We build small pick-and-place stations. They need a pneumatic radial gripper: two jaws that swing from parallel to fully open, so that a part can pass straight between them without a retract move.

1. Volume: 5,000 a year.
2. Each jaw swings 90 degrees. Every unit must reach parallel when it closes on nothing.
3. Air: filtered, 2 to 8 bar, from the machine's 5/2 valve. At 6 bar each jaw closes with at least 75 N mm when parallel.
4. At 6 bar it holds a 30 g part by friction at the jaw tips, with a friction coefficient of 0.2 and a fourfold reserve.
5. A jaw at rest bears 30 N along the gripper's axis, and 0.8 N m about each of its three axes.
6. The jaws move together and centre the part within 0.3 mm at their tips.
7. At 6 bar, bare jaws open within 50 ms and close within 120 ms, up to four times a second.
8. Size with closed jaws: at most 27 mm wide, 17 mm thick and 67 mm high. Mass: at most 55 g.
9. Mounting: by either broad face, on two M3 screws 15 mm apart, or by the base, on two M3 screws 17 mm apart. Our plates locate on 5 mm centring sleeves at every screw.
10. Two M3 air ports to ISO 16030, both in one narrow side.
11. An add-on Hall sensor, 3 mm in diameter, must be able to read the jaw position.
12. Our own fingers screw to the jaws with M2 screws.
13. The mechanism is covered, but can be reached for greasing. Surroundings: 5 to 60 °C.
14. Our blue colour mark shows on all four sides.

## Design

**What the grip asks of the air**

A jaw tip about 22.5 mm from its pivot presses with 75 / 22.55 = 3.3 N. Two jaws at a friction of 0.2 hold 2 × 0.2 × 3.3 = 1.3 N. The 30 g part weighs 0.29 N, so the reserve is 4.5. The closing torque at parallel therefore sizes the cylinder.

Closing air acts on the rod side, because the piston rises to open the jaws. A 10 mm bore with a 4 mm rod gives 0.6 × π/4 × (10² − 4²) = 39.6 N closing and 47.1 N opening at 6 bar. I allow 4.7 N for seal drag, an estimate still to be tested. That leaves 34.9 N for two jaws.

An 8 mm bore gives 22.6 N. With the lever chosen below that is 61 N mm a jaw before any friction, so it fails. The 10 mm bore leaves 2 mm of wall at the broad faces of a 14 mm body.

**Turning 8 mm of stroke into 90 degrees**

The pivots stand 16 mm apart. Each jaw has a heel with a drive point 3.7 mm inboard of its pivot and 4.2 mm below it.

| Drive | At parallel | Verdict |
|---|---|---|
| Level slots in a plate on the rod | lever 3.7 mm, 34.9 × 3.7 / 2 = 65 N mm | too weak |
| Rack on the rod, toothed heels, same stroke | lever 8.1 / (π/2) = 5.2 mm, 90 N mm | when open, the rack's top stands 8.1 mm above the pivots, 1.2 mm above the underside of the cap's crown |
| Slots rising outward at 22.5° | lever 3.7 + 4.2 × tan 22.5° = 5.44 mm, 95 N mm | chosen |

The slope puts the long lever where the grip is made. The price is a lever of 2.67 mm at full opening, where the jaws only have to move. The stroke is 8.11 mm.

Each roller carries 17.5 / cos 22.5° = 18.9 N. At a friction of 0.09, pivot and roller take about 10 N mm even if the roller slides, which leaves 85 N mm.

**One plate keeps both jaws honest**

Both slots lie in one hardened plate, 2 mm thick, pinned into the forked head of the rod. Its pin draws the ground foot onto the fork's floor, so the plate cannot rock. Rollers of 3 mm run in slots of 3.06 mm.

The jaws are 5.42 mm thick between cheeks 5.5 mm apart. Anodising takes 0.025 mm, so 0.055 mm of play remains. Cheeks and pivot pins share the side moments. If the cheeks took it all, 0.8 N m over about 7 mm of flank would be 115 N, which bends a 2.65 mm cheek at roughly 90 MPa.

**Where the stroke ends**

The piston lands on 1 mm of rubber at each end. Closing, it may go 0.5 mm (about 5°) past parallel. The length tolerances can bring that buffer up to 0.38 mm early by estimate. That leaves 0.12 mm. Play in slot, roller and pivot takes half of it as drawn, and more at the limits of size, so the worst unit isn't yet shown to reach parallel. With a well 0.1 mm shallower only 0.02 mm would be left, less than that play. The price is that the plug's rim stops the piston after 0.09 mm of squeeze, or before any if the buffer is thin, so it may land harder; a cycling test must show that the acetal bears it. Behind each buffer is a firm stop: the plug's rim, 0.59 mm past parallel, and the retainer's nose, 0.25 mm into the ring.

A jaw forced 15° past open lies on a ledge of the housing. That takes 0.51 mm of piston travel beyond the stroke, and the nose allows 0.25 mm. Only play and give in the drive let a forced jaw reach the ledge.

**Air, sensor and mounting in one block**

- The ports are 15 mm apart in the left side. Their passages enter the bore at its ends, outside the seal's travel. The upper fitting's flat ends 12 mm below the block of an open jaw, so the tubes stay clear.
- A pressed-in orifice in each port throttles both strokes: 0.25 mm in the lower port, 0.45 mm in the upper.
- The base holes lie 3 mm in front of the middle and the ports 2 mm behind it, so their threads miss each other by 2 mm.
- A ring magnet on the piston serves the sensor, whose seat lies just below the magnet's travel.

**Pieces and how they are made**

| Piece | Material | Process, and what it asks |
|---|---|---|
| Housing | aluminium 6063-T6, hard anodised | extruded profile, sawn and milled; the bore's steps narrow inward, so all are cut from the base |
| Cap, band | PA6-GF30 | injection moulded; the cap asks for draft, and one slide for its catches |
| Jaws | stainless steel 420 | metal injection moulded, hardened, ground on flanks and pivot bore |
| Slotted guide | 42CrMo4 | metal injection moulded flat, hardened, foot and slot flanks ground |
| Rollers | 100Cr6 | turned, hardened, ground |
| Piston rod | stainless steel 420, bought tempered | turned, forked, ground |
| Piston | acetal | turned, so no parting line crosses the seal groove |
| Seal retainer | phosphor bronze | turned; it is also the rod's bearing |
| End plug | aluminium 6061-T6 | turned |
| Two buffers | NBR | die cut |

Bought: dowel pins, seals, O-ring, retaining ring, magnet, washer, threaded insert, orifices, sensor screw and centring sleeves.

**The cap goes on last**

The jaw blocks are 8.5 mm deep and the cap's windows 6.3 mm wide, so the cap cannot pass over closed jaws. Its windows therefore run down through the rim, and it drops over the 5.42 mm necks of open jaws.

1. Press in the orifices. Fit rod seal, then retainer with its buffer, from the base.
2. Pin the guide to the rod and pass the rod down from the top. Screw on the piston with thread lock.
3. Fit plug and retaining ring, then the blue band over the cheeks.
4. Slide in each jaw with its roller, and press its pivot pin from the rear into the front cheek.
5. Open the jaws and snap on the cap, which shuts the pins in.

For greasing, the jaws are opened again, the cap's walls are spread and it lifts off.

**Check against the brief**

| Need | Verdict |
|---|---|
| 1 Volume | met; moulds and an extrusion die suit 5,000 a year |
| 2 Swing | 90° each at nominal sizes; parallel in the worst unit not shown: by estimate 0.5 − 0.38 = 0.12 mm is left for play, and the chain is to be worked out. Fully open there is no margin: 0.1 mm of extra buffer costs up to 0.1 / 2.67 = 2°, so a thinner one must be drawn along with the ledge. Both to be tested |
| 3 Torque | met by calculation, 85 N mm; seal drag to be tested. At 2 bar, 13.2 N of pull exceeds the drag; at 8 bar the thinnest bore wall with air on one side only, 0.8 mm at the sensor seat, bears 0.8 × 5 / 0.8 = 5 MPa |
| 4 30 g part | met by calculation, reserve 4.5 |
| 5 Static loads | 30 N: met with closed jaws, straight into a 3 mm pin, 30 / (2 × 7.07) = 2 MPa of shear; on an open jaw's tip it is a moment of 0.68 N m, and with 1,440 × 0.68 / 0.8 = 1,220 MPa in the guide's web not met. 0.8 N m: to be tested, and not met when an open jaw is forced outward. Both wait for the ledge |
| 6 Centring | not met in the worst unit: if rod and piston lean through all their play, the centre moves about 0.23 mm, and the 0.04 mm position bands of the drive holes and of the pivot holes add about 0.02 × 22.55 / 5.44 = 0.08 mm each, in all about 0.4 mm. Those bands or the play must be cut, and the result tested |
| 7 Speed | 39 and 99 ms by estimate, together 138 of the 250 ms in a cycle at four a second; to be tested |
| 8 Size, mass | met: 24 × 14 × 60.8 mm, 15.2 mm thick with sleeves fitted; about 44 g, to be weighed |
| 9, 10 Mounting, ports | met: M3 threads 15 mm apart in both broad faces and 17 mm apart in the base, all under 5 H8 seats; two M3 × 0.5 ports in the left side |
| 11 Sensor | seat and magnet provided; signal to be tested |
| 12 Fingers | met: two holes a jaw, 8 mm apart |
| 13 Cover, temperature | covered and greasable; temperature range to be tested |
| 14 Colour | met by the 2 mm band |

One weak spot I do not accept. The web between the guide's slots is only 1.54 mm wide. On an open jaw, 0.8 N m is 800 / 2.67 = 300 N at one roller, and 300 × 3.8 / (2 × 1.54² / 6) = 1,440 MPa in that web, too much to rely on, and the load grows as the jaw is forced past open. The rod is bent as well. The housing's ledge must take over before either yields, and the 0.8 N m test has to prove it. So before release the ledge must be redrawn to meet the jaw well within the nose's 0.25 mm; the angle is to be worked out with the buffer's give and the tolerances of nose, ledge and jaw, and jaws may knock on the ledge if a buffer is thin. The model doesn't have this change yet: it still has the old ledge.

Weak spots that remain:
- There is no spring or brake, so the grip goes when the air goes, unless the machine has a check valve. Whether it has one is still to be asked of the buyer.
- Heavy fingers need throttles on the machine; from what mass on is to be worked out.
- The cap guards the mechanism but does not seal it.

design.py (build123d, millimetres) builds the pieces and their assembly, and ends with product, the parts list, where each made piece names the folder of its shop programs. Its other words: bodies: what moves as one, the first standing still; joins: how the copies of a body hold; joints: a tree, each at 0 in the pose drawn; after: joints that move first; loose: taken away before the rest moves; flexible: thin and springy; stops: copies that meet at the end of a range; loops: pins that close a linkage; order: each copy with the way it comes from, and how far; show: about six seconds of the product at work; stands: false if it is held, hung or bolted down; mounted: what a wall, door or bench holds; along: threaded on before the wire is fixed; yearly: how many are made in a year; spec: the ratings, loads, sizes and flows of such a product; drives: what moves each axis; tools: tool points with their payload; tolerances: datums, sizes and fits that matter, by piece. Part 1 of 2:

FILE: design.py
"""Double-acting pneumatic radial gripper, size 10: one piston swings two jaws through 90 degrees each."""

import math

from build123d import *


# Body section, shared by housing, band and cap
BODY_W, BODY_H = 24, 30.8
BODY_T = 14
SIDE_R, CORNER_R = 40, 0.4
EDGE = 0.2
ENTRY = 0.3  # lead-in of forks and spigots
DRAFT = 0.5

# Mounting faces: M3 threads under 5 H8 seats for centring sleeves
MOUNT_D, MOUNT_CORE = 3, 2.5
SEAT_D, SEAT_DEPTH, SEAT_EDGE = 5, 1.2, 0.1
CROSS_PITCH, CROSS_Z = 15, 12.3
CROSS_THREAD = 5.5  # from each broad face
BASE_PITCH, BASE_Y, BASE_THREAD, BASE_DRILL = 17, -3, 7, 8.5
SLEEVE_BORE, SLEEVE_L, SLEEVE_PLAY = 3.2, 2.4, 0.02  # 5 h7

# Cylinder
BORE, BORE_TOP = 10, 20.85
MOUTH_D, MOUTH_DEPTH = 11, 2.7
RING_D, RING_T, RING_GROOVE_W, RING_Z = 11.4, 1, 1.1, 0.7  # DIN 472 ring for an 11 bore
LEAD_IN, LEAD_ANGLE = 0.35, 30  # where a seal or a press fit enters
ROD_SEAL_D, ROD_SEAL_H, ROD_SEAL_SEAT = 7, 2.1, 2.2  # U-cup 4 x 7 x 2.1
LIP = 0.28  # how far a free seal stands into its faces
ROD_D, ROD_PLAY, ROD_HOLE_D = 4, 0.04, 4.2  # the rod runs in the retainer, and clears the wall behind its seal

# Seal retainer, which is also the rod's bearing, on the greased side of the seal
RETAINER_D, RETAINER_T, RETAINER_PRESS = 9, 2.25, 0.03
NOSE_D, NOSE_L = 5.6, 0.75  # it stands inside the buffer, and ends the stroke if a blow squeezes that by a quarter
SEAL_Z = BORE_TOP + RETAINER_T

# Air ports in the left side: M3 x 0.5 to ISO 16030, with its flat for the fitting's sealing ring
PORT_D, PORT_Y, PORT_Z, PORT_PITCH = 3, 2, 5.2, 15
PORT_FACE_D, PORT_FACE_X, PORT_THREAD, PORT_DRILL, PASSAGE_D = 7, 11.55, 3.5, 4.25, 1
# A restrictor is pressed into the bottom of each port. At 6 bar bare jaws open in 39 ms and close in 99.
RESTRICTOR_D, RESTRICTOR_L, RESTRICTOR_PRESS, RESTRICTOR_FLOOR = 2, 1.2, 0.02, 5.6
PILOT_D, PILOT_DEPTH = 1.6, 6.1  # leaves the restrictor's shoulder
LOWER_ORIFICE, UPPER_ORIFICE = 0.25, 0.45

# Seat for a 3 mm Hall sensor in the right side, with its set screw in the rear face.
# The sensor faces the bore just under the magnet's travel, so that its signal falls steadily from closed to open.
SENSOR_D, SENSOR_Y, SENSOR_Z, SENSOR_TIP = 3.1, 2, 7.5, 5.8
SET_SCREW_D, SET_SCREW_L, SET_SCREW_X = 2, 3, 9

# Head of the housing, under the cap
NECK_INSET, NECK_T, NECK_R, CHEEK_TOP, CHEEK_EDGE = 1.1, 10.8, 0.8, 42, 0.8
GAP = 5.5  # between the cheeks
POCKET_L, POCKET_R, POCKET_FLOOR = 18.8, 1.1, 32  # for the heels; the ledge beyond each end is a jaw's overload stop
RECESS_L, RECESS_FLOOR = 18, 26.1
BARB_Z, BARB_H, BARB_W, BARB_OUT, BARB_RAMP, BARB_BLEND = 35.2, 1.5, 2.5, 0.6, 0.4, 5.5  # one on each cheek, for the cap
PIVOT_X = 8
PIVOT_Z, PIVOT_D, PIVOT_L, PIVOT_PLAY = 38.25, 3, 10, 0.03
PIN_PRESS, PIN_SLIP = 0.01, 0.01  # a hole that grips a dowel pin is this much under size, and one that only guides it, over

# Band and cap
BAND_H, BAND_EDGE, COVER_INSET, COVER_PLAY = 2, 0.15, 0.05, 0.1
CAP_Z = BODY_H + BAND_H
CAP_EDGE = 0.35
CAP_WALL = 0.85
# Sections of the dome, from the middle to the broad face: y, height, crown radius, shoulder radius
DOME = [(0, 46, 36, 4.2), (3, 45.85, 37, 4), (5.5, 45.35, 35, 2.8), (6.95, 44.8, 33, 1.6)]
DOME_INSIDE = [(0, 45.15, 36, 3.3), (3, 45, 36, 3.1), (5.6, 44.4, 34, 2)]
WINDOW_W, WINDOW_X, WINDOW_R = 6.3, 4.5, 0.4  # the windows run down through the rim
BEVEL, BEVEL_Z, BEVEL_H = 0.45, 44.4, 1  # the crown's ends are bevelled underneath, clear of the jaws' necks past parallel
CATCH_W, CATCH_H, CATCH_R, CAP_LEAD, CAP_LEAD_L = 6.2, 1.9, 0.3, 0.5, 19.6  # both walls snap over the barbs
BAND_NOTCH_W = 7  # lets the band pass the barbs

# Jaw, about its pivot
HEIGHT = 60.8
BLOCK_L, BLOCK_W, BLOCK_EDGE, JAW_W = 13.8, 5, 0.2, 4
BLOCK_T, CHANNEL_W = 8.5, 6.5
JAW_TIP = HEIGHT - PIVOT_Z
BLOCK_Z = JAW_TIP - BLOCK_L
NECK_FILLET, FLARE_R, SECTOR_R = 1.4, 3, 7
SHOULDER_LOW, SHOULDER_HIGH, SHOULDER_R = 4.5, 5.7, 1.5
HUB_R, BACK_X = 3.2, 3.7
# Only when it is forced this far past open does the jaw's back lie on the housing: the piston's stops hold it to 8 degrees
STOP_ANGLE, STOP_REACH = 15, 4.1
SIDE_PLAY = 0.08  # the anodising takes 0.025 of it
STOP_Z = PIVOT_Z - STOP_REACH
JAW_T = GAP - SIDE_PLAY
FINGER_HOLE_D, FINGER_PITCH, FINGER_EDGE = 2.2, 8, 0.15  # for M2 screws
FORK_W, FORK_TOP, FORK_END, FORK_R = 2.4, 0.6, 1, 2.1
CORE_R, CORE_W, CORE_FROM, CORE_SWEEP = 4.4, 2.6, 100, 40  # cored out to even the walls

# Slotted guide: the drive pins lie HEEL_X inboard of the pivots and HEEL_Z below them. The lever is 5.4 closed and 2.7 open.
HEEL_X, HEEL_Z, LUG_R, DRIVE_PIN_D, DRIVE_PIN_L = 3.7, 4.2, 1.9, 2, 5
ROLLER_D, ROLLER_L, ROLLER_EDGE = 3, 2.1, 0.1
DRIVE_PIN_PLAY = 0.03  # in the roller; roller and heel are reamed before hardening, since no bore under 3 can be ground
SLOT_ANGLE, SLOT_W, SLOT_END = 22.5, 3.06, 2.3
GUIDE_T, GUIDE_W, GUIDE_TOP_W, GUIDE_TOP, GUIDE_ARM, GUIDE_R, GUIDE_WAIST_R = 2, 11.4, 9.2, 2.3, 1.8, 0.25, 1
FOOT_W, FOOT_DEPTH, GUIDE_PIN_DEPTH = 5, 6.15, 4.35
FOOT_DRAW = 0.02  # the pin draws the foot onto the floor of the rod's fork, so that the guide cannot rock
SWING = 90
STROKE = HEEL_X + HEEL_Z + (HEEL_Z - HEEL_X) * math.tan(math.radians(SLOT_ANGLE))
OVERTRAVEL, OVERSWING = 0.5, 5.5  # past parallel; the length tolerances can take 0.38 of the travel
DRIVE_X, DRIVE_Z = PIVOT_X - HEEL_X, PIVOT_Z - HEEL_Z

# Piston and rod
PISTON_PLAY, LOWER_LAND, UPPER_LAND = 0.1, 1, 0.9
SEAL_BORE, SEAL_W, SEAL_GROOVE_W = 6, 1.6, 1.9  # piston seal 10 x 6 x 1.6
MAGNET_D, MAGNET_BORE, MAGNET_H, MAGNET_PLAY, BOND_LINE = 9.5, 6, 1.5, 0.1, 0.05
BOSS_D, BOSS_H, DRIVER_SLOT_W, DRIVER_SLOT_DEPTH = 5.9, 1, 1.5, 0.8
INSERT_D, INSERT_L, INSERT_HOLE = 3.5, 4, 4.3
WASHER_D, WASHER_BORE, WASHER_T = 8, 2.7, 0.8  # DIN 9021 M2.5
BUFFER_D, BUFFER_PLAY, CLOSING_BUFFER_D, BUFFER_T = 8.6, 0.2, 6, 1  # 90 Shore A
STUD_D, STUD_PITCH, STUD_L, STUD_EDGE = 2.5, 0.45, 4.6, 0.3
COLLAR_L, UNDERCUT_D, UNDERCUT_W = 0.4, 1.9, 0.8  # the collar centres the washer, and the thread runs out in the undercut, so that the shoulder seats
HEAD_D, HEAD_H, HEAD_FLOOR, HEAD_EDGE, HEAD_CONE, HEAD_PLAY = 5, 4.45, 0.85, 0.2, 0.8, 0.06  # the cone clears the heels
STUD_RUNOUT = COLLAR_L + UNDERCUT_W
MAGNET_SHELF = LOWER_LAND + SEAL_GROOVE_W + UPPER_LAND
PISTON_H = MAGNET_SHELF + MAGNET_H + BOND_LINE
SHOULDER_Z = BORE_TOP - STROKE - BUFFER_T
PISTON_Z = SHOULDER_Z - WASHER_T - PISTON_H
HEAD_Z = DRIVE_Z - FOOT_DEPTH - HEAD_FLOOR
SHANK_L = HEAD_Z - SHOULDER_Z
ROD_PIN_Z = DRIVE_Z - GUIDE_PIN_DEPTH - SHOULDER_Z

# End plug
PLUG_PLAY, PLUG_FLANGE, PLUG_H, PLUG_WELL_D = 0.08, 0.85, 3.3, 6.5  # its rim is the firm stop behind the closing buffer
O_RING_BORE, O_RING_CORD, PLUG_GROOVE_D, PLUG_GROOVE_W, PLUG_GROOVE_Z = 8, 1, 8.4, 1.3, 1.4
PLUG_Z = RING_Z + RING_T
PLUG_FLOOR = PISTON_Z - BOSS_H - OVERTRAVEL - BUFFER_T - PLUG_Z

ON_BASE = (Align.CENTER, Align.CENTER, Align.MIN)
CROSS_HOLES = [(-CROSS_PITCH / 2, CROSS_Z), (CROSS_PITCH / 2, CROSS_Z)]
BASE_HOLES = [(-BASE_PITCH / 2, BASE_Y), (BASE_PITCH / 2, BASE_Y)]
PIVOTS = [(PIVOT_X, PIVOT_Z), (-PIVOT_X, PIVOT_Z)]
PORTS = [(PORT_Y, PORT_Z), (PORT_Y, PORT_Z + PORT_PITCH)]


def tan(degrees):
    return math.tan(math.radians(degrees))


def drill_point(d):
    """Height of the cone that a 118 degree drill leaves."""
    return d / 2 / tan(59)


def side_x(y, inset=0):
    """Half the width of the body section at y."""
    return BODY_W / 2 - SIDE_R + math.sqrt((SIDE_R - inset) ** 2 - y**2)


def body_section(inset=0, corner=CORNER_R, thickness=None):
    """Two flat broad faces between two convex narrow sides."""
    y = thickness / 2 if thickness else BODY_T / 2 - inset
    x = side_x(y, inset)
    with BuildSketch() as section:
        with BuildLine():
            for s in (1, -1):
                ThreePointArc((s * x, -y), (s * side_x(0, inset), 0), (s * x, y))
                Line((-x, s * y), (x, s * y))
        make_face()
        fillet(section.vertices(), corner)
    return section.sketch


def neck_section(play=0, corner=NECK_R):
    return body_section(NECK_INSET - play, corner, NECK_T + 2 * play)


def barb_section():
    """The two barbs seen from above: a flat, blended into the cheek at both ends."""
    root, crest, half = NECK_T / 2, NECK_T / 2 + BARB_OUT, BARB_W / 2
    end = half + math.sqrt(BARB_BLEND**2 - (BARB_BLEND - BARB_OUT) ** 2)
    with BuildSketch() as barb:
        with BuildLine():
            RadiusArc((-end, root), (-half, crest), -BARB_BLEND)
            Line((-half, crest), (half, crest))
            RadiusArc((half, crest), (end, root), -BARB_BLEND)
            Line((end, root), (-end, root))
        make_face()
        mirror(about=Plane.XZ)
    return barb.sketch


def barbs():
    """Square underneath, with a ramp on top."""
    crest = NECK_T / 2 + BARB_OUT
    with BuildPart() as both:
        extrude(barb_section(), BARB_H, dir=(0, 0, 1))
        with BuildSketch(Plane.YZ) as side:
            Rectangle(2 * crest, BARB_H, align=(Align.CENTER, Align.MIN))
            chamfer(side.vertices().group_by(Axis.Y)[-1], BARB_RAMP)
        extrude(amount=BODY_W, both=True, mode=Mode.INTERSECT)
    return both.part


def half_section(points):
    """Half the section of a round piece, as (radius, z)."""
    with BuildSketch(Plane.XZ) as section:
        with BuildLine():
            Polyline(*points, close=True)
        make_face()
    return section.sketch


def round_tool(points):
    """The room of a stepped hole that runs from z = 0 into +z."""
    with BuildPart() as tool:
        revolve(half_section([(0, points[0][1]), *points]), Axis.Z)
    return tool.part


def blind_thread(d, core, length, drilled):
    """Outline of a tapped hole, down to the drill's point."""
    return [(d / 2, length), (core / 2, length), (core / 2, drilled), (0, drilled + drill_point(core))]


def gap_outline():
    """Corners of the gap between the cheeks, anticlockwise. It flares at both ends, where the jaws go in."""
    x, y, flare = side_x(GAP / 2, NECK_INSET) - ENTRY, GAP / 2, BODY_T / 4
    front = [(-x - flare, -y - flare), (-x, -y), (x, -y), (x + flare, -y - flare)]
    return front + [(-u, -v) for u, v in front]


def make_housing():
    seat = [(SEAT_D / 2 + SEAT_EDGE, 0), (SEAT_D / 2, SEAT_EDGE), (SEAT_D / 2, SEAT_DEPTH), (MOUNT_D / 2, SEAT_DEPTH)]
    cross_hole = round_tool([*seat, (MOUNT_D / 2, CROSS_THREAD), (MOUNT_CORE / 2, CROSS_THREAD), (MOUNT_CORE / 2, BODY_T / 2), (0, BODY_T / 2)])
    base_hole = round_tool([*seat, *blind_thread(MOUNT_D, MOUNT_CORE, BASE_THREAD, BASE_DRILL)])
    restrictor = RESTRICTOR_D / 2
    port = round_tool([
        (PORT_FACE_D / 2, -1), (PORT_FACE_D / 2, 0), (PORT_D / 2, 0), *blind_thread(PORT_D, MOUNT_CORE, PORT_THREAD, PORT_DRILL)[:-1],
        (restrictor, PORT_DRILL + drill_point(MOUNT_CORE - 2 * restrictor)), (restrictor, RESTRICTOR_FLOOR), (PILOT_D / 2, RESTRICTOR_FLOOR),
        (PILOT_D / 2, PILOT_DEPTH), (PASSAGE_D / 2, PILOT_DEPTH + drill_point(PILOT_D - PASSAGE_D)), (PASSAGE_D / 2, PORT_FACE_X - ROD_D), (0, PORT_FACE_X - ROD_D)])
    bore = round_tool([
        (MOUTH_D / 2 + EDGE, 0), (MOUTH_D / 2, EDGE), (MOUTH_D / 2, RING_Z), (RING_D / 2, RING_Z),
        (RING_D / 2, RING_Z + RING_GROOVE_W), (MOUTH_D / 2, RING_Z + RING_GROOVE_W), (MOUTH_D / 2, MOUTH_DEPTH),
        (BORE / 2 + LEAD_IN * tan(LEAD_ANGLE), MOUTH_DEPTH), (BORE / 2, MOUTH_DEPTH + LEAD_IN), (BORE / 2, BORE_TOP),
        (RETAINER_D / 2, BORE_TOP), (RETAINER_D / 2, SEAL_Z), (ROD_SEAL_D / 2 + ENTRY, SEAL_Z),
        (ROD_SEAL_D / 2, SEAL_Z + ENTRY), (ROD_SEAL_D / 2, SEAL_Z + ROD_SEAL_SEAT), (ROD_HOLE_D / 2, SEAL_Z + ROD_SEAL_SEAT),
        (ROD_HOLE_D / 2, RECESS_FLOOR), (0, RECESS_FLOOR)])
    cap_barbs = barbs()
    with BuildPart() as housing:
        # Body, and the neck that carries band and cap
        extrude(body_section(), BODY_H)
        chamfer(housing.edges().group_by(Axis.Z)[0] + housing.edges().group_by(Axis.Z)[-1], EDGE)
        extrude(Plane.XY.offset(BODY_H) * neck_section(), CHEEK_TOP - BODY_H)
        chamfer(housing.edges().group_by(Axis.Z)[-1], CHEEK_EDGE)
        with Locations((0, 0, BARB_Z)):
            add(cap_barbs)
        # Gap between the cheeks, pocket for the heels, and recess for the rod's head
        with BuildSketch(Plane.XY.offset(STOP_Z)):
            Polygon(*gap_outline(), align=None)
        extrude(amount=CHEEK_TOP - STOP_Z, mode=Mode.SUBTRACT)
        with BuildSketch(Plane.XY.offset(POCKET_FLOOR)):
            RectangleRounded(POCKET_L, GAP, POCKET_R)
        extrude(amount=STOP_Z - POCKET_FLOOR, mode=Mode.SUBTRACT)
        with BuildSketch(Plane.XY.offset(RECESS_FLOOR)):
            SlotOverall(RECESS_L, GAP)
        extrude(amount=POCKET_FLOOR - RECESS_FLOOR, mode=Mode.SUBTRACT)
        # Pivot holes: a pin slips through the rear cheek and is gripped by the front one, which lies on the anvil
        with Locations(*[Plane((x, NECK_T / 2, z), z_dir=(0, 1, 0)) for x, z in PIVOTS]):
            Hole((PIVOT_D - PIN_PRESS) / 2, BODY_T)
            CounterSinkHole((PIVOT_D + PIN_SLIP) / 2, PIVOT_D / 2 + ENTRY, NECK_T / 2, 90)
        # Cylinder, from the base
        add(bore, mode=Mode.SUBTRACT)
        # Mounting holes
        with Locations(*[Plane((x, -s * BODY_T / 2, z), z_dir=(0, s, 0)) for x, z in CROSS_HOLES for s in (1, -1)]):
            add(cross_hole, mode=Mode.SUBTRACT)
        with Locations(*BASE_HOLES):
            add(base_hole, mode=Mode.SUBTRACT)
        # Air ports, each with its restrictor's seat
        with Locations(*[Plane((-PORT_FACE_X, y, z), z_dir=(1, 0, 0)) for y, z in PORTS]):
            add(port, mode=Mode.SUBTRACT)
        # Sensor seat and its set screw
        with Locations(Plane((SENSOR_TIP, SENSOR_Y, SENSOR_Z), z_dir=(1, 0, 0))):
            Cylinder(SENSOR_D / 2, BODY_W / 2, align=ON_BASE, mode=Mode.SUBTRACT)
        with Locations(Plane((SET_SCREW_X, SENSOR_Y, SENSOR_Z), z_dir=(0, 1, 0))):
            Cylinder(SET_SCREW_D / 2, BODY_T / 2, align=ON_BASE, mode=Mode.SUBTRACT)
    return housing.part


def band_opening():
    """Round the neck, with a notch for each barb to pass."""
    neck = neck_section(COVER_PLAY)
    with BuildSketch() as opening:
        add(neck)
        RectangleRounded(BAND_NOTCH_W, NECK_T + 2 * (BARB_OUT + COVER_PLAY), CATCH_R)
    return opening.sketch


def make_band():
    with BuildPart() as band:
        extrude(body_section(COVER_INSET, CORNER_R + BAND_EDGE), BAND_H)
        chamfer(band.edges().group_by(Axis.Z)[0] + band.edges().group_by(Axis.Z)[-1], BAND_EDGE)
        extrude(band_opening(), BAND_H, mode=Mode.SUBTRACT)
    return band.part


def dome_section(y, top, crown_r, shoulder_r, inset, face):
    """One upright section of the cap: drafted sides, two shoulders and the crown. It leans in with the broad face at y = face."""
    top, half = top - CAP_Z, side_x(y, inset)
    cx = half - shoulder_r - (top - shoulder_r) * tan(DRAFT)
    slope = math.asin(cx / (crown_r - shoulder_r))
    cz = top - crown_r + (crown_r - shoulder_r) * math.cos(slope)
    lean = math.radians(DRAFT)
    low = (cx + shoulder_r * math.cos(lean), cz + shoulder_r * math.sin(lean))
    high = (cx + shoulder_r * math.sin(slope), cz + shoulder_r * math.cos(slope))
    foot = (low[0] + (low[1] + 1) * tan(DRAFT), -1)
    mirrored = lambda p: (-p[0], p[1])
    tilt = tan(DRAFT) * y / face
    with BuildSketch(Plane((0, y, 0), x_dir=(1, 0, 0), z_dir=(0, -1, -tilt))) as section:
        with BuildLine():
            Polyline(mirrored(low), mirrored(foot), foot, low)
            RadiusArc(low, high, -shoulder_r)
            RadiusArc(high, mirrored(high), -crown_r)
            RadiusArc(mirrored(high), mirrored(low), -shoulder_r)
        make_face()
    return section.sketch


def dome(rows, inset):
    """The solid through the sections, from the front face to the rear, with rounded edges. It runs 1 below the cap's rim."""
    rows = [(-y, *sizes) for y, *sizes in rows[:0:-1]] + rows
    with BuildPart() as solid:
        loft([dome_section(*row, inset, rows[-1][0]) for row in rows])
        faces = solid.faces().sort_by(Axis.Y)
        fillet([e for e in faces[0].edges() + faces[-1].edges() if e.center().Z > 0], CAP_EDGE)
    return solid.part


def cap_window():
    """The room that the right jaw swings in. It falls back under the crown, runs down through the rim, and widens that way by the draft."""
    crown = DOME[0][1]
    with BuildPart() as window:
        for z, back in ((CAP_Z - 1, BEVEL), (BEVEL_Z, BEVEL), (BEVEL_Z + BEVEL_H, 0), (crown + 1, 0)):
            draft = (crown - z) * tan(DRAFT)
            with BuildSketch(Plane.XY.offset(z - CAP_Z)):
                with Locations((WINDOW_X - draft - back, 0)):
                    RectangleRounded(BODY_W, WINDOW_W + 2 * draft, WINDOW_R + draft, align=(Align.MIN, Align.CENTER))
        loft(ruled=True)
    return window.part


def cap_catches(reach=BODY_T / 2):
    """The room of the barbs: blind in the front wall, and through the rear wall out to y = reach."""
    floor = NECK_T / 2 + BARB_OUT + COVER_PLAY
    with BuildPart() as catches:
        with BuildSketch(Plane.XZ.offset(floor)):
            with Locations((0, BARB_Z - COVER_PLAY - CAP_Z)):
                RectangleRounded(CATCH_W, CATCH_H, CATCH_R, align=(Align.CENTER, Align.MIN))
        extrude(amount=-floor - reach)
    return catches.part


def cap_lead():
    """The chamfers inside the rim, which spread the walls over the barbs."""
    with BuildPart() as lead:
        with BuildSketch(Plane.YZ):
            Trapezoid(2 * (DOME_INSIDE[-1][0] + CAP_LEAD), 2 * CAP_LEAD, 45, align=(Align.CENTER, Align.MIN))
        extrude(amount=CAP_LEAD_L / 2, both=True)
    return lead.part


def make_cap():
    """Two shells on a springy crown. It snaps on over open jaws, shuts the pivot pins in, and lifts off once its walls are spread at a window."""
    outside, inside = dome(DOME, COVER_INSET), dome(DOME_INSIDE, COVER_INSET + CAP_WALL)
    window, catches, lead = cap_window(), cap_catches(), cap_lead()
    with BuildPart() as cap:
        add(outside)
        split(bisect_by=Plane.XY)
        add(inside, mode=Mode.SUBTRACT)
        with PolarLocations(0, 2):
            add(window, mode=Mode.SUBTRACT)
        add(catches, mode=Mode.SUBTRACT)
        add(lead, mode=Mode.SUBTRACT)
    return cap.part


def jaw_outline():
    """The right jaw seen from the front: neck, outer shoulder, stop face, hub, heel, and the sector that fills the cap's window."""
    half = JAW_W / 2
    heel = Vector(-HEEL_X, -HEEL_Z)
    # The normal of a line that touches a circle about the pivot and a smaller one about a point
    tangent = lambda point, step, way: point.normalized().rotate(Axis.Z, way * math.degrees(math.acos(step / point.length)))
    under, over = tangent(heel, HUB_R - LUG_R, 1), tangent(heel, SECTOR_R - LUG_R, -1)
    flare = Vector(-half - FLARE_R, math.sqrt((SECTOR_R + FLARE_R) ** 2 - (half + FLARE_R) ** 2))
    rim = flare.normalized() * SECTOR_R
    stop_x = STOP_REACH / math.cos(math.radians(STOP_ANGLE))
    knee, shoulder = Vector(BACK_X, (stop_x - BACK_X) / tan(STOP_ANGLE)), (stop_x - SHOULDER_LOW * tan(STOP_ANGLE), SHOULDER_LOW)
    back = tangent(knee, HUB_R, -1) * HUB_R
    with BuildSketch() as outline:
        with BuildLine():
            Polyline((-half, flare.Y), (-half, JAW_TIP), (half, JAW_TIP), (half, SHOULDER_HIGH), shoulder, knee, back)
            RadiusArc(back, under * HUB_R, HUB_R)
            Line(under * HUB_R, heel + under * LUG_R)
            RadiusArc(heel + under * LUG_R, heel + over * LUG_R, LUG_R)
            Line(heel + over * LUG_R, over * SECTOR_R)
            RadiusArc(over * SECTOR_R, rim, SECTOR_R)
            RadiusArc(rim, (-half, flare.Y), -FLARE_R)
        make_face()
        fillet([v for v in outline.vertices() if v.X > 0 and 0 < v.Y < BLOCK_Z], SHOULDER_R)
    return outline.sketch


def jaw_flanks(thickness, below=SECTOR_R, above=0):
    """The jaw seen from the side: hub, the fillets under the block, and the block with its broken edges."""
    y, wide = thickness / 2, BLOCK_T / 2
    with BuildSketch() as flanks:
        with BuildLine():
            Polyline((0, -below), (y, -below), (y, BLOCK_Z - NECK_FILLET))
            TangentArc((y, BLOCK_Z - NECK_FILLET), (wide - BLOCK_EDGE, BLOCK_Z), tangent=(0, 1))
            Polyline((wide - BLOCK_EDGE, BLOCK_Z), (wide, BLOCK_Z + BLOCK_EDGE), (wide, JAW_TIP - BLOCK_EDGE), (wide - BLOCK_EDGE, JAW_TIP))
            Polyline((wide - BLOCK_EDGE, JAW_TIP), *([(wide - BLOCK_EDGE, JAW_TIP + above)] if above else []), (0, JAW_TIP + above))
            mirror(about=Plane.YZ)
        make_face()
    return flanks.sketch


def jaw_fork():
    """The room in the heel for the roller and the guide, drafted toward the inboard side."""
    reach = SECTOR_R + 1
    with BuildPart() as fork:
        with BuildSketch(Plane.XY.offset(-reach)):
            Trapezoid(FORK_W + 2 * (reach - HEEL_X) * tan(DRAFT), 2 * reach, 90 - DRAFT, rotation=-90)
        extrude(amount=reach + FORK_TOP)
        with BuildSketch(Plane.XZ):
            with Locations((-FORK_R, -FORK_R)):
                RectangleRounded(2 * reach, 2 * reach, FORK_R, align=(Align.MIN, Align.MIN))
        extrude(amount=GAP, both=True, mode=Mode.SUBTRACT)
        split(bisect_by=Plane.YZ.offset(FORK_END), keep=Keep.BOTTOM)
    return fork.part


def pin_hole(d, length, edge, stock=0):
    """The room of a hole along z, about its middle, with a lead-in at both mouths. stock is left in it and on both faces."""
    r, end = d / 2 - stock, length / 2 + stock
    lead = edge + 2 * stock
    return round_tool([(r + lead, -end - 1), (r + lead, -end), (r, lead - end), (r, end - lead), (r + lead, end), (r + lead, end + 1), (0, end + 1)])


def jaw_cores(stock=0):
    """The three openings through the hub: for the pivot pin, for the drive pin, and the cored slot."""
    pivot, drive = pin_hole(PIVOT_D + PIVOT_PLAY, JAW_T, ENTRY, stock), pin_hole(DRIVE_PIN_D - PIN_PRESS, JAW_T, EDGE, stock)
    with BuildPart() as cores:
        with BuildSketch(Plane.XZ):
            SlotArc(Edge.make_circle(CORE_R, start_angle=CORE_FROM, end_angle=CORE_FROM + CORE_SWEEP), CORE_W)
        extrude(amount=BLOCK_T, both=True)
        with Locations(Plane.XZ):
            add(pivot)
            with Locations((-HEEL_X, -HEEL_Z)):
                add(drive)
    return cores.part


def make_jaw(stock=0):
    """The right jaw; turned half round, the left. stock is left on the flanks and in the pin holes, to be ground or reamed off."""
    outline, flanks, fork, cores = jaw_outline(), jaw_flanks(JAW_T + 2 * stock), jaw_fork(), jaw_cores(stock)
    with BuildPart() as jaw:
        extrude(Plane.XZ * outline, BLOCK_T, both=True)
        # Mounting block, with a channel in each face to locate the finger
        with BuildSketch(Plane.XY.offset(BLOCK_Z)):
            Rectangle(BLOCK_W, BLOCK_T)
            Rectangle(BLOCK_W, CHANNEL_W, mode=Mode.SUBTRACT)
        extrude(amount=BLOCK_L)
        extrude(Plane.YZ * flanks, 2 * SECTOR_R, both=True, mode=Mode.INTERSECT)
        # Finger screws
        for s in (1, -1):
            with Locations(Plane((s * JAW_W / 2, 0, BLOCK_Z + BLOCK_L / 2), x_dir=(0, 0, 1), z_dir=(s, 0, 0))):
                with GridLocations(FINGER_PITCH, 0, 2, 1):
                    CounterSinkHole(FINGER_HOLE_D / 2, FINGER_HOLE_D / 2 + FINGER_EDGE, JAW_W, 90)
        # Heel
        add(fork, mode=Mode.SUBTRACT)
        add(cores, mode=Mode.SUBTRACT)
    return jaw.part


def make_guide(stock=0):
    """Lies flat in XY, about the middle between the two rollers: the slots open to both sides, the foot points to -y.

    stock is left on the foot, in the pin hole and on the slots' flanks, but not in their round ends, where the wheel runs out."""
    slope, tip, top, flank = tan(SLOT_ANGLE), GUIDE_W / 2, GUIDE_TOP_W / 2, SLOT_W / 2 - stock
    along = lambda x, off: (x, (x - DRIVE_X) * slope + off * math.hypot(1, slope))
    end, foot, under = Vector(along(SLOT_END, 0)), -FOOT_DEPTH - stock, -SLOT_W / 2 - GUIDE_ARM
    waist = along(FOOT_W / 2, under)
    in_slot = lambda u, v: end + Vector(u, v).rotate(Axis.Z, SLOT_ANGLE)
    run_out = math.sqrt((SLOT_W / 2) ** 2 - flank**2)
    hole = pin_hole(DRIVE_PIN_D, GUIDE_T - 2 * stock, EDGE, stock)
    with BuildPart() as guide:
        with BuildSketch() as plate:
            with BuildLine():
                Polyline((0, foot), (FOOT_W / 2, foot), waist, along(tip, under), along(tip, -flank), in_slot(run_out, -flank))
                ThreePointArc(in_slot(run_out, -flank), in_slot(-SLOT_W / 2, 0), in_slot(run_out, flank))
                Polyline(in_slot(run_out, flank), along(top, flank), (top, GUIDE_TOP), (0, GUIDE_TOP))
                mirror(about=Plane.YZ)
            make_face()
            fillet([v for v in plate.vertices() if abs(v.X) > top - EDGE or v.Y < EDGE - FOOT_DEPTH], GUIDE_R)
            fillet([v for v in plate.vertices() if abs(v.Y - waist[1]) < 0.01], GUIDE_WAIST_R)
        extrude(amount=GUIDE_T)
        with Locations((0, -GUIDE_PIN_DEPTH, GUIDE_T / 2)):
            add(hole, mode=Mode.SUBTRACT)
    return guide.part


def make_roller():
    bore = pin_hole(DRIVE_PIN_D + DRIVE_PIN_PLAY, ROLLER_L, ROLLER_EDGE)
    with BuildPart() as roller:
        Cylinder(ROLLER_D / 2, ROLLER_L)
        add(bore, mode=Mode.SUBTRACT)
    return roller.part


def make_rod():
    """Origin on the shoulder that bears on the washer."""
    r, stud, head, top = (ROD_D - ROD_PLAY) / 2, STUD_D / 2, HEAD_D / 2, SHANK_L + HEAD_H
    fork, floor = (GUIDE_T + HEAD_PLAY) / 2, SHANK_L + HEAD_FLOOR + FOOT_DRAW
    with BuildPart() as rod:
        revolve(half_section([
            (0, -STUD_L), (stud - STUD_EDGE, -STUD_L), (stud, STUD_EDGE - STUD_L), (stud, -STUD_RUNOUT),
            (UNDERCUT_D / 2, -STUD_RUNOUT), (UNDERCUT_D / 2, -COLLAR_L), (stud, -COLLAR_L), (stud, 0),
            (r - LEAD_IN * tan(LEAD_ANGLE), 0), (r, LEAD_IN), (r, SHANK_L), (head - HEAD_EDGE, SHANK_L),
            (head, SHANK_L + HEAD_EDGE), (head, top - HEAD_CONE), (head - HEAD_CONE, top), (0, top)]), Axis.Z)
        # Fork for the guide's foot, and the pin hole across it
        with BuildSketch(Plane.YZ):
            with BuildLine():
                Polyline((0, floor), (fork, floor), (fork, top - ENTRY), (fork + ENTRY, top), (0, top))
                mirror(about=Plane.YZ)
            make_face()
        extrude(amount=HEAD_D, both=True, mode=Mode.SUBTRACT)
        with Locations(Plane((0, head, ROD_PIN_Z), z_dir=(0, 1, 0))):
            CounterSinkHole((DRIVE_PIN_D - PIN_PRESS) / 2, DRIVE_PIN_D / 2 + ENTRY, HEAD_D + 1, 90)
    return rod.part


def make_piston():
    """Origin on the face that the opening air pushes. It is turned, so that no parting line crosses the seal's groove."""
    r, root, spigot, boss = (BORE - PISTON_PLAY) / 2, SEAL_BORE / 2, (MAGNET_BORE - MAGNET_PLAY) / 2, BOSS_D / 2
    groove_top = LOWER_LAND + SEAL_GROOVE_W
    with BuildPart() as piston:
        revolve(half_section([
            (0, -BOSS_H), (boss, -BOSS_H), (boss, 0), (r - EDGE, 0), (r, EDGE), (r, LOWER_LAND), (root, LOWER_LAND), (root, groove_top), (r, groove_top),
            (r, MAGNET_SHELF - EDGE), (r - EDGE, MAGNET_SHELF), (spigot, MAGNET_SHELF), (spigot, PISTON_H - ENTRY), (spigot - ENTRY, PISTON_H),
            (0, PISTON_H)]), Axis.Z)
        # Blind hole for the threaded insert
        with Locations((0, 0, PISTON_H)):
            Hole(INSERT_D / 2, INSERT_HOLE)
        # Slot for a screwdriver
        with Locations((0, 0, -BOSS_H)):
            Box(BORE, DRIVER_SLOT_W, DRIVER_SLOT_DEPTH, align=ON_BASE, mode=Mode.SUBTRACT)
    return piston.part


def make_plug():
    flange, r, root, well = (MOUTH_D - PLUG_PLAY) / 2, (BORE - PLUG_PLAY) / 2, PLUG_GROOVE_D / 2, PLUG_WELL_D / 2
    groove_top = PLUG_GROOVE_Z + PLUG_GROOVE_W
    with BuildPart() as plug:
        revolve(half_section([
            (0, 0), (flange, 0), (flange, PLUG_FLANGE), (r, PLUG_FLANGE), (r, PLUG_GROOVE_Z), (root, PLUG_GROOVE_Z), (root, groove_top),
            (r, groove_top), (r, PLUG_H - ENTRY), (r - ENTRY, PLUG_H), (well, PLUG_H), (well, PLUG_FLOOR), (0, PLUG_FLOOR)]), Axis.Z)
    return plug.part


def make_retainer():
    """Origin on the face that carries the buffer. The other face seats on the housing's step."""
    r, bore = (RETAINER_D + RETAINER_PRESS) / 2, ROD_D / 2
    with BuildPart() as retainer:
        revolve(half_section([
            (bore, -NOSE_L), (NOSE_D / 2, -NOSE_L), (NOSE_D / 2, 0), (r, 0), (r, RETAINER_T - LEAD_IN), (r - LEAD_IN * tan(LEAD_ANGLE), RETAINER_T),
            (bore + EDGE, RETAINER_T), (bore, RETAINER_T - EDGE)]), Axis.Z)
    return retainer.part


def ring(outside, inside, height):
    with BuildPart() as part:
        Cylinder(outside / 2, height, align=ON_BASE)
        Hole(inside / 2)
    return part.part


def make_buffer():
    return ring(BUFFER_D, NOSE_D + BUFFER_PLAY, BUFFER_T)


def make_closing_buffer():
    with BuildPart() as buffer:
        Cylinder(CLOSING_BUFFER_D / 2, BUFFER_T, align=ON_BASE)
    return buffer.part


# Bought parts


def make_washer():
    return ring(WASHER_D, WASHER_BORE, WASHER_T)


def make_magnet():
    return ring(MAGNET_D, MAGNET_BORE, MAGNET_H)


def make_insert():
    """Brass heat-set insert; origin on its outer face."""
    with BuildPart() as insert:
        Cylinder(INSERT_D / 2, INSERT_L, align=(Align.CENTER, Align.CENTER, Align.MAX))
        Hole(STUD_D / 2)
    return insert.part


def make_restrictor(orifice):
    with BuildPart() as restrictor:
        Cylinder((RESTRICTOR_D + RESTRICTOR_PRESS) / 2, RESTRICTOR_L, align=ON_BASE)
        chamfer(restrictor.edges().filter_by(GeomType.CIRCLE), EDGE / 2)
        Hole(orifice / 2)
    return restrictor.part


def make_sleeve():
    with BuildPart() as sleeve:
        Cylinder((SEAT_D - SLEEVE_PLAY) / 2, SLEEVE_L, align=ON_BASE)
        Hole(SLEEVE_BORE / 2)
        chamfer(sleeve.edges().filter_by(GeomType.CIRCLE), EDGE)
    return sleeve.part


def dowel(d, length, lead):
    """ISO 8734, with a lead of 15 degrees at each end."""
    r, end = d / 2, d / 2 - lead * tan(15)
    with BuildPart() as pin:
        revolve(half_section([(0, 0), (end, 0), (r, lead), (r, length - lead), (end, length), (0, length)]), Axis.Z)
    return pin.part


def make_pivot_pin():
    return dowel(PIVOT_D, PIVOT_L, 0.5)


def make_drive_pin():
    return dowel(DRIVE_PIN_D, DRIVE_PIN_L, 0.35)


def make_o_ring():
    with BuildPart() as o_ring:
        Torus((O_RING_BORE + O_RING_CORD) / 2, O_RING_CORD / 2)
    return o_ring.part


def make_rod_seal():
    """U-cup, drawn free, with its lips toward the chamber at -z."""
    inner, outer, lip, heel = ROD_D / 2, ROD_SEAL_D / 2, 0.45, 0.05
    with BuildPart() as seal:
        revolve(half_section([
            (inner + heel, ROD_SEAL_H), (inner + heel, ROD_SEAL_H / 2), (inner - LIP, lip), (inner, 0), (inner + lip, 0),
            ((inner + outer) / 2, ROD_SEAL_H / 2), (outer - lip, 0), (outer, 0), (outer + LIP, lip),
            (outer - heel, ROD_SEAL_H / 2), (outer - heel, ROD_SEAL_H)]), Axis.Z)
    return seal.part


def make_piston_seal():
    """Double-acting ring, drawn free: a wide foot, a waist and a round sealing bead."""
    foot, bead_r, waist = SEAL_BORE / 2, SEAL_W / 3, SEAL_W / 2
    bead = BORE / 2 + LIP - bead_r
    with BuildPart() as seal:
        with BuildSketch(Plane.XZ):
            with Locations((foot, 0)):
                RectangleRounded(bead_r, SEAL_W, EDGE, align=(Align.MIN, Align.CENTER))
                Rectangle(bead - foot, waist, align=(Align.MIN, Align.CENTER))
            with Locations((bead, 0)):
                Circle(bead_r)
        revolve(axis=Axis.Z)
    return seal.part


def make_retaining_ring():
    """DIN 472, 11 x 1, as it sits in its groove."""
    back, lug, lug_w, eye, opening = 1.5, 3.3, 2.2, 1.2, 35
    with BuildPart() as clip:
        with BuildSketch():
            Circle(RING_D / 2)
            with Locations((0, back / 5)):
                Circle(RING_D / 2 - back * 4 / 5, mode=Mode.SUBTRACT)
            Polygon((0, 0), (RING_D * tan(opening), RING_D), (-RING_D * tan(opening), RING_D), align=None, mode=Mode.SUBTRACT)
            with PolarLocations((RING_D - lug - EDGE) / 2, 2, 90 - opening, 4 * opening):
                SlotOverall(lug - EDGE, lug_w)
                Circle(eye / 2, mode=Mode.SUBTRACT)
        extrude(amount=RING_T)
    return clip.part


def make_set_screw():
    """ISO 4026 M2 x 3"""
    with BuildPart() as screw:
        Cylinder(SET_SCREW_D / 2, SET_SCREW_L, align=(Align.CENTER, Align.CENTER, Align.MAX))
        chamfer(screw.edges().sort_by(Axis.Z)[0], SET_SCREW_D / 8)
        with BuildSketch():
            RegularPolygon(0.45, 6, major_radius=False)
        extrude(amount=-1.2, mode=Mode.SUBTRACT)
    return screw.part

if __name__ == "__main__":
    jaw, roller, pivot_pin, drive_pin, sleeve = make_jaw(), make_roller(), make_pivot_pin(), make_drive_pin(), make_sleeve()
    along_y, along_x = Rot(90, 0, 0), Rot(0, -90, 0)
    assembly = Compound(children=[
        Pos(0, 0, 0) * make_housing(),  # Housing-1
        Pos(0, 0, BODY_H) * make_band(),  # Band-1
        Pos(0, 0, CAP_Z) * make_cap(),  # Cap-1
        Pos(PIVOT_X, 0, PIVOT_Z) * jaw,  # Jaw-1
        Pos(-PIVOT_X, 0, PIVOT_Z) * Rot(0, 0, 180) * jaw,  # Jaw-2
        *[Pos(x, PIVOT_L / 2, z) * along_y * pivot_pin for x, z in PIVOTS],  # Pivot pin
        *[Pos(s * DRIVE_X, DRIVE_PIN_L / 2, DRIVE_Z) * along_y * drive_pin for s in (1, -1)],  # Drive pin
        *[Pos(s * DRIVE_X, 0, DRIVE_Z) * along_y * roller for s in (1, -1)],  # Roller
        Pos(0, GUIDE_T / 2, DRIVE_Z) * along_y * make_guide(),  # Slotted guide-1
        Pos(0, DRIVE_PIN_L / 2, DRIVE_Z - GUIDE_PIN_DEPTH) * along_y * drive_pin,  # Guide pin-1
        Pos(0, 0, SHOULDER_Z) * make_rod(),  # Piston rod-1
        Pos(0, 0, SHOULDER_Z - WASHER_T) * make_washer(),  # Washer-1
        Pos(0, 0, PISTON_Z + MAGNET_SHELF) * make_magnet(),  # Magnet-1
        Pos(0, 0, PISTON_Z) * make_piston(),  # Piston-1
        Pos(0, 0, PISTON_Z + PISTON_H) * make_insert(),  # Piston insert-1
        Pos(0, 0, PISTON_Z + LOWER_LAND + SEAL_GROOVE_W / 2) * make_piston_seal(),  # Piston seal-1
        Pos(0, 0, SEAL_Z + ROD_SEAL_SEAT - ROD_SEAL_H) * make_rod_seal(),  # Rod seal-1
        Pos(0, 0, BORE_TOP) * make_retainer(),  # Seal retainer-1
        Pos(0, 0, BORE_TOP - BUFFER_T) * make_buffer(),  # Buffer-1
        Pos(0, 0, PLUG_Z) * make_plug(),  # End plug-1
        Pos(0, 0, PLUG_Z + PLUG_FLOOR) * make_closing_buffer(),  # Closing buffer-1
        Pos(0, 0, PLUG_Z + PLUG_GROOVE_Z + PLUG_GROOVE_W / 2) * make_o_ring(),  # Plug O-ring-1
        Pos(0, 0, RING_Z) * make_retaining_ring(),  # Retaining ring-1
        Pos(RESTRICTOR_FLOOR - PORT_FACE_X, *PORTS[0]) * along_x * make_restrictor(LOWER_ORIFICE),  # Lower restrictor-1
        Pos(RESTRICTOR_FLOOR - PORT_FACE_X, *PORTS[1]) * along_x * make_restrictor(UPPER_ORIFICE),  # Upper restrictor-1
        Pos(SET_SCREW_X, BODY_T / 2 - EDGE, SENSOR_Z) * Rot(-90, 0, 0) * make_set_screw(),  # Sensor screw-1
        *[Pos(x, BODY_T / 2 - SEAT_DEPTH + SLEEVE_L, z) * along_y * sleeve for x, z in CROSS_HOLES],  # Centring sleeve
    ])

UP, DOWN, REAR, LEFT = [0, 0, 1], [0, 0, -1], [0, 1, 0], [-1, 0, 0]
SLOT_WAYS = [[s * math.cos(math.radians(SLOT_ANGLE)), 0, math.sin(math.radians(SLOT_ANGLE))] for s in (1, -1)]
JAW_WAYS = [[s * math.sqrt(0.5), 0, math.sqrt(0.5)] for s in (1, -1)]
RATED_BAR, MOST_BAR = 6, 8
PULL_PER_BAR = math.pi / 4 * (BORE**2 - ROD_D**2) / 10
OPENING_SECONDS = 0.039
JAW_NMM, JAW_STATIC_N, JAW_STATIC_NM = 75, 30, 0.8
LOWER_PORT, UPPER_PORT = ([1 - PORT_FACE_X, y, z] for y, z in PORTS)
HARDENED_HOLE = [0, 0.017]  # what a hole for a 2 mm pin holds that is reamed before hardening
DOWEL = {"material": "bearing steel 100Cr6", "finish": "steel"}
RESTRICTOR = {"material": "brass C360", "finish": "brass", "grams": 0.03}

product = {
    "name": "Pneumatic radial gripper, 10 mm piston",
    "yearly": 5000,
    "pieces": {
        "Housing": {"folder": "housing", "material": "aluminium 6063-T6", "finish": "anodised aluminium"},  # hard anodised
        "Band": {"folder": "band", "material": "PA6-GF30", "finish": "#0088d2 plastic"},
        "Cap": {"folder": "cap", "material": "PA6-GF30", "finish": "#3a3a3c plastic"},
        "Jaw": {"folder": "jaw", "material": "stainless steel 420", "finish": "polished stainless steel"},  # tumbled bright and passivated
        "Slotted guide": {"folder": "guide", "material": "alloy steel 42CrMo4", "finish": "steel"},
        "Roller": {"folder": "roller", "material": "bearing steel 100Cr6", "finish": "steel"},
        # The rod's bar is bought quenched and tempered, 1.4021 +QT800 with a yield of 600 MPa
        "Piston rod": {"folder": "rod", "material": "stainless steel 420", "finish": "stainless steel",
                       "threads": [{"male": True, "d": STUD_D, "pitch": STUD_PITCH, "from": [0, 0, -STUD_L], "to": [0, 0, -STUD_RUNOUT]}]},
        "Piston": {"folder": "piston", "material": "acetal (POM)", "finish": "white plastic"},
        "Buffer": {"folder": "buffer", "material": "rubber NBR", "finish": "black rubber"},
        "Closing buffer": {"folder": "closing_buffer", "material": "rubber NBR", "finish": "black rubber"},
        "Seal retainer": {"folder": "retainer", "material": "phosphor bronze", "finish": "bronze"},
        "End plug": {"folder": "plug", "material": "aluminium 6061-T6", "finish": "aluminium"},
        "Pivot pin": {"bought": f"hardened dowel pin ISO 8734 {PIVOT_D} m6 x {PIVOT_L}", **DOWEL, "grams": 0.55},
        "Drive pin": {"bought": f"hardened dowel pin ISO 8734 {DRIVE_PIN_D} m6 x {DRIVE_PIN_L}", **DOWEL, "grams": 0.12},
        "Guide pin": {"bought": f"hardened dowel pin ISO 8734 {DRIVE_PIN_D} m6 x {DRIVE_PIN_L}", **DOWEL, "grams": 0.12},
        "Washer": {"bought": "large washer DIN 9021 M2.5, stainless A2", "material": "stainless steel 304", "finish": "stainless steel", "grams": 0.28},
        "Piston insert": {"bought": f"INSERT M{STUD_D}x{INSERT_L}"},
        "Magnet": {"bought": f"ring magnet {MAGNET_D} x {MAGNET_BORE} x {MAGNET_H}, neodymium, 120 C", "finish": "nickel", "grams": 0.48},
        "Lower restrictor": {"bought": f"press-in orifice {RESTRICTOR_D} s6 x {RESTRICTOR_L}, bore {LOWER_ORIFICE}, brass", **RESTRICTOR},
        "Upper restrictor": {"bought": f"press-in orifice {RESTRICTOR_D} s6 x {RESTRICTOR_L}, bore {UPPER_ORIFICE}, brass", **RESTRICTOR},
        "Piston seal": {"bought": "double-acting pneumatic piston seal 10 x 6 x 1.6, NBR 70", "material": "rubber NBR", "finish": "black rubber", "grams": 0.07},
        "Rod seal": {"bought": "pneumatic rod lip seal, U-cup 4 x 7 x 2.1, NBR 75", "material": "rubber NBR", "finish": "black rubber", "grams": 0.06},
        "Plug O-ring": {"bought": f"ORING {O_RING_BORE}x{O_RING_CORD}", "material": "rubber NBR"},
        "Retaining ring": {"bought": "internal circlip DIN 472 11 x 1", "material": "spring steel", "finish": "blackened steel", "grams": 0.31, "flexible": True},
        "Sensor screw": {"bought": f"ISO4026 M{SET_SCREW_D}x{SET_SCREW_L}"},  # with a nylon patch, which holds it while no sensor is fitted
        "Centring sleeve": {"bought": "centring sleeve 5 h7 x 3.2 x 2.4, stainless", "material": "stainless steel 303", "finish": "stainless steel", "grams": 0.21},
    },
    "bodies": {
        "housing": ["Housing-1"],
        "piston": ["Piston-1", "Piston insert-1", "Piston seal-1", "Magnet-1", "Washer-1", "Piston rod-1", "Guide pin-1", "Slotted guide-1"],
        "right jaw": ["Jaw-1", "Drive pin-1"],
        "left jaw": ["Jaw-2", "Drive pin-2"],
        "right roller": ["Roller-1"],
        "left roller": ["Roller-2"],
        "left sleeve": ["Centring sleeve-1"],
        "right sleeve": ["Centring sleeve-2"],
    },
    "joins": [
        ["Pivot pin-1", "Housing-1", "press"], ["Pivot pin-2", "Housing-1", "press"],
        ["Drive pin-1", "Jaw-1", "press"], ["Drive pin-2", "Jaw-2", "press"],  # lightly, to keep the roller in: the cheeks shut both ends in through the whole swing
        ["Guide pin-1", "Piston rod-1", "press"],
        ["Seal retainer-1", "Housing-1", "press"],
        ["Lower restrictor-1", "Housing-1", "press"], ["Upper restrictor-1", "Housing-1", "press"],
        ["Piston insert-1", "Piston-1", "press"],  # set hot, flush with the spigot's end
        ["Magnet-1", "Washer-1", "glue"],
        ["Buffer-1", "Seal retainer-1", "glue"], ["Closing buffer-1", "End plug-1", "glue"],
        ["Retaining ring-1", "Housing-1", "snap"],
        ["Cap-1", "Housing-1", "snap"],
    ],
    "joints": [
        {"name": "piston", "type": "slide", "on": "housing", "moves": "piston", "at": [0, 0, PISTON_Z], "axis": UP, "range": [-OVERTRAVEL, STROKE]},
        # The jaws' range is what the piston gives; an overload takes one STOP_ANGLE further, onto the housing
        {"name": "right jaw", "type": "hinge", "on": "housing", "moves": "right jaw", "at": [PIVOT_X, 0, PIVOT_Z], "axis": [0, 1, 0], "range": [-OVERSWING, SWING]},
        {"name": "left jaw", "type": "hinge", "on": "housing", "moves": "left jaw", "at": [-PIVOT_X, 0, PIVOT_Z], "axis": [0, -1, 0], "range": [-OVERSWING, SWING]},
        {"name": "right roller", "type": "hinge", "on": "right jaw", "moves": "right roller", "at": [DRIVE_X, 0, DRIVE_Z], "axis": REAR},
        {"name": "left roller", "type": "hinge", "on": "left jaw", "moves": "left roller", "at": [-DRIVE_X, 0, DRIVE_Z], "axis": REAR},
        # The sleeves come loose with the gripper; here they sit in the rear face, as for mounting by that face
        *[{"name": name, "type": "slide", "on": "housing", "moves": name, "at": [x, BODY_T / 2, z], "axis": REAR, "range": [0, SLEEVE_L], "loose": True}
          for name, (x, z) in zip(("left sleeve", "right sleeve"), CROSS_HOLES)],
    ],
    "loops": [
        {"between": ["piston", "right roller"], "type": "slot", "at": [DRIVE_X, 0, DRIVE_Z], "axis": REAR, "along": SLOT_WAYS[0]},
        {"between": ["piston", "left roller"], "type": "slot", "at": [-DRIVE_X, 0, DRIVE_Z], "axis": REAR, "along": SLOT_WAYS[1]},
    ],
    "stops": [
        {"joint": "piston", "at": -OVERTRAVEL, "between": ["Piston-1", "Closing buffer-1"]},
        {"joint": "piston", "at": STROKE, "between": ["Washer-1", "Buffer-1"]},
    ],
    # Supply: filtered air at 2 to 8 bar from the machine's 5/2 valve. The lower port opens the jaws and the upper closes them; there are no electrics.
    "drives": [{"joint": "piston", "by": ["Housing-1", "Piston-1"], "rated": round(RATED_BAR * PULL_PER_BAR), "peak": round(MOST_BAR * PULL_PER_BAR),
                "speed": round(STROKE / OPENING_SECONDS), "brake": False}],
    "tools": [{"on": "Jaw-1", "at": [PIVOT_X - JAW_W / 2, 0, HEIGHT], "payload_kg": 0.03}],
    "order": [
        {"put": ["Housing-1"]},
        {"put": ["Lower restrictor-1", "Upper restrictor-1"], "from": LEFT, "travel": 10},
        {"put": ["Rod seal-1"], "from": DOWN, "travel": 30},
        {"group": "retainer", "steps": [
            {"put": ["Seal retainer-1"]},
            {"put": ["Buffer-1"], "from": DOWN, "travel": 10}]},
        {"put": ["@retainer"], "from": DOWN, "travel": 30},
        {"group": "rod", "steps": [
            {"put": ["Piston rod-1"]},
            {"put": ["Slotted guide-1"], "from": UP, "travel": 10},
            {"put": ["Guide pin-1"], "from": REAR, "travel": 10}]},
        {"put": ["@rod"], "from": UP, "travel": 40},
        {"group": "piston", "steps": [
            {"put": ["Piston-1"]},
            {"put": ["Piston insert-1"], "from": UP, "travel": 10},
            {"put": ["Piston seal-1"], "from": UP, "travel": 10},
            {"put": ["Magnet-1"], "from": UP, "travel": 10},
            {"put": ["Washer-1"], "from": UP, "travel": 10}]},
        {"put": ["@piston"], "from": DOWN, "travel": 20},  # screwed on with thread lock: insert, washer and shoulder bear metal on metal
        {"group": "plug", "steps": [
            {"put": ["End plug-1"]},
            {"put": ["Closing buffer-1"], "from": UP, "travel": 10},
            {"put": ["Plug O-ring-1"], "from": UP, "travel": 10}]},
        {"put": ["@plug"], "from": DOWN, "travel": 10},
        {"put": ["Retaining ring-1"], "from": DOWN, "travel": 10},
        {"put": ["Band-1"], "from": UP, "travel": 15},
        *[step for k in (1, 2) for step in (
            {"group": f"jaw {k}", "steps": [
                {"put": [f"Jaw-{k}"]},
                {"put": [f"Roller-{k}"], "from": DOWN, "travel": 10},
                {"put": [f"Drive pin-{k}"], "from": REAR, "travel": 10}]},
            {"put": [f"@jaw {k}"], "path": [[2 * v for v in SLOT_WAYS[k - 1]], [20 * v for v in JAW_WAYS[k - 1]]]},
            # The bare front cheek lies on the anvil, and a stepped punch leaves the pin in the middle
            {"put": [f"Pivot pin-{k}"], "from": REAR, "travel": 15})],
        {"put": ["Sensor screw-1"], "from": REAR, "travel": 10},
        {"put": ["Centring sleeve-1", "Centring sleeve-2"], "from": REAR, "travel": 10},
        {"put": ["Cap-1"], "from": UP, "travel": 30, "after": {"piston": STROKE}},  # with the jaws swung open, so that the windows slide down over their necks
    ],
    "show": [
        {"move": {"piston": STROKE}, "seconds": 1.5},
        {"move": {"piston": 0}, "seconds": 1.5},
        {"move": {"piston": STROKE}, "seconds": 0.8},
        {"move": {"piston": STROKE / 4}, "seconds": 1},
        {"move": {"piston": 0}, "seconds": 1.2},
    ],
    # The housing's bands hold before anodising, which closes the bore and the gap by 0.025.
    # The lengths that end the stroke are banded, so that the jaws reach parallel and the piston lands before anything else meets.
    "tolerances": {
        "Housing": {"general": "ISO 2768-mK", "datums": [[BASE_PITCH / 2, BODY_T / 8, 0], [0, BODY_T / 2, BODY_H / 2], [0, 0, BORE_TOP / 2]], "features": [
            {"at": [0, 0, BORE_TOP / 2], "size": "H7", "ra": 0.4},
            {"at": [0, 0, BORE_TOP + RETAINER_T / 2], "size": "H7", "position": 0.02},
            {"at": [0, 0, SEAL_Z + ROD_SEAL_SEAT / 2], "size": "H9", "ra": 0.8},
            {"at": [0, 0, MOUTH_DEPTH - ENTRY], "size": "H9"},
            {"at": [0, 0, RING_Z + RING_T / 2], "size": "H11"},
            {"at": [RING_D / 2 - EDGE / 2, 0, RING_Z], "place": 0.03},
            {"at": [MOUTH_D / 2 - EDGE / 2, 0, MOUTH_DEPTH], "place": 0.03},
            {"at": [RETAINER_D / 2 - ENTRY, 0, SEAL_Z], "place": 0.03},
            {"at": [ROD_SEAL_D / 2 - ENTRY, 0, SEAL_Z + ROD_SEAL_SEAT], "place": 0.03},
            *[{"at": [0, s * GAP / 2, PIVOT_Z], "place": 0.015, "ra": 0.8} for s in (1, -1)],
            *[{"at": [x, s * (GAP / 2 + 1), z], "size": "H6", "position": 0.04} for x, z in PIVOTS for s in (1, -1)],
            *[{"at": [s * (POCKET_L / 2 + 1), 0, STOP_Z], "place": 0.05} for s in (1, -1)],
            {"at": [HEAD_D, 0, RECESS_FLOOR], "place": 0.03},
            {"at": [0, BODY_T / 2 - 1, BODY_H], "place": 0.03},
            *[{"at": [0, s * (NECK_T + BARB_OUT) / 2, BARB_Z], "place": 0.03} for s in (1, -1)],
            *[{"at": [RESTRICTOR_FLOOR - RESTRICTOR_L / 2 - PORT_FACE_X, y, z], "size": "H7"} for y, z in PORTS],
            *[{"at": [x, s * (BODY_T - SEAT_DEPTH) / 2, z], "d": SEAT_D, "size": "H8", "position": 0.04} for x, z in CROSS_HOLES for s in (1, -1)],
            *[{"at": [x, y, SEAT_DEPTH / 2], "d": SEAT_D, "size": "H8", "position": 0.04} for x, y in BASE_HOLES]]},
        "Seal retainer": {"general": "ISO 2768-fH", "datums": [[RETAINER_D / 2 - 1, 0, RETAINER_T], [(RETAINER_D + RETAINER_PRESS) / 2, 0, RETAINER_T / 2]], "features": [
            {"at": [(RETAINER_D + RETAINER_PRESS) / 2, 0, RETAINER_T / 2], "size": "js6"},
            {"at": [0, 0, RETAINER_T / 2], "d": ROD_D, "size": "H7", "position": 0.02, "ra": 0.8},
            {"at": [RETAINER_D / 2 - 1, 0, 0], "place": 0.03},
            {"at": [NOSE_D / 2 - ENTRY, 0, -NOSE_L], "place": 0.03}]},
        "Piston rod": {"general": "ISO 2768-fH", "datums": [[0, 0, SHANK_L + HEAD_FLOOR + FOOT_DRAW], [(ROD_D - ROD_PLAY) / 2, 0, SHANK_L / 2]], "features": [
            {"at": [(ROD_D - ROD_PLAY) / 2, 0, SHANK_L / 2], "size": "h6", "ra": 0.2},
            {"at": [STUD_D / 2 + ENTRY, 0, 0], "place": 0.03},
            {"at": [HEAD_D / 2 - 2 * HEAD_EDGE, 0, SHANK_L], "place": 0.03},
            *[{"at": [HEAD_D / 3, s * (GUIDE_T + HEAD_PLAY) / 2, ROD_PIN_Z], "place": 0.012} for s in (1, -1)],
            *[{"at": [0, s * HEAD_D / 3, ROD_PIN_Z], "size": "H6", "position": 0.02} for s in (1, -1)]]},
        "Slotted guide": {"general": "ISO 2768-fH", "datums": [[0, 0, 0], [0, -GUIDE_PIN_DEPTH, GUIDE_T / 2]], "features": [
            {"at": [0, -GUIDE_PIN_DEPTH, GUIDE_T / 2], "size": HARDENED_HOLE},
            {"at": [0, 0, GUIDE_T], "place": 0.03},
            {"at": [0, -FOOT_DEPTH, GUIDE_T / 2], "place": 0.01},
            *[{"at": [s * (DRIVE_X - f * SLOT_W / 2 * SLOT_WAYS[0][2]), f * SLOT_W / 2 * SLOT_WAYS[0][0], GUIDE_T / 2], "place": 0.01, "ra": 0.4}
              for s in (1, -1) for f in (1, -1)]]},
        "Jaw": {"general": "ISO 2768-fH", "datums": [[HUB_R - 1, -JAW_T / 2, 0], [0, 0, 0], [JAW_W / 2, 0, BLOCK_Z + BLOCK_L / 2]], "features": [
            {"at": [HUB_R - 1, JAW_T / 2, 0], "place": 0.01, "ra": 0.4},
            {"at": [0, 0, 0], "d": PIVOT_D + PIVOT_PLAY, "size": "H7", "ra": 0.4},
            *[{"at": [(DRIVE_PIN_D - PIN_PRESS) / 2 - HEEL_X, s * JAW_T / 3, -HEEL_Z], "size": HARDENED_HOLE, "position": 0.04} for s in (1, -1)]]},
        "Roller": {"general": "ISO 2768-fH", "datums": [[ROLLER_D / 2, 0, 0]], "features": [
            {"at": [ROLLER_D / 2, 0, 0], "size": "h6", "ra": 0.4},
            {"at": [0, 0, 0], "d": DRIVE_PIN_D + DRIVE_PIN_PLAY, "size": HARDENED_HOLE, "position": 0.02}]},
        "Piston": {"general": "ISO 2768-fH", "datums": [[INSERT_D / 2 + ENTRY, 0, PISTON_H], [(BORE - PISTON_PLAY) / 2, 0, LOWER_LAND / 2]], "features": [
            *[{"at": [(BORE - PISTON_PLAY) / 2, 0, z], "size": "h9"} for z in (LOWER_LAND / 2, MAGNET_SHELF - UPPER_LAND / 2)],
            {"at": [SEAL_BORE / 2, 0, LOWER_LAND + SEAL_GROOVE_W / 2], "size": "h9"},
            {"at": [BORE / 2 - 1, 0, 0], "place": 0.03},
            {"at": [0, BOSS_D / 4, -BOSS_H], "place": 0.05}]},
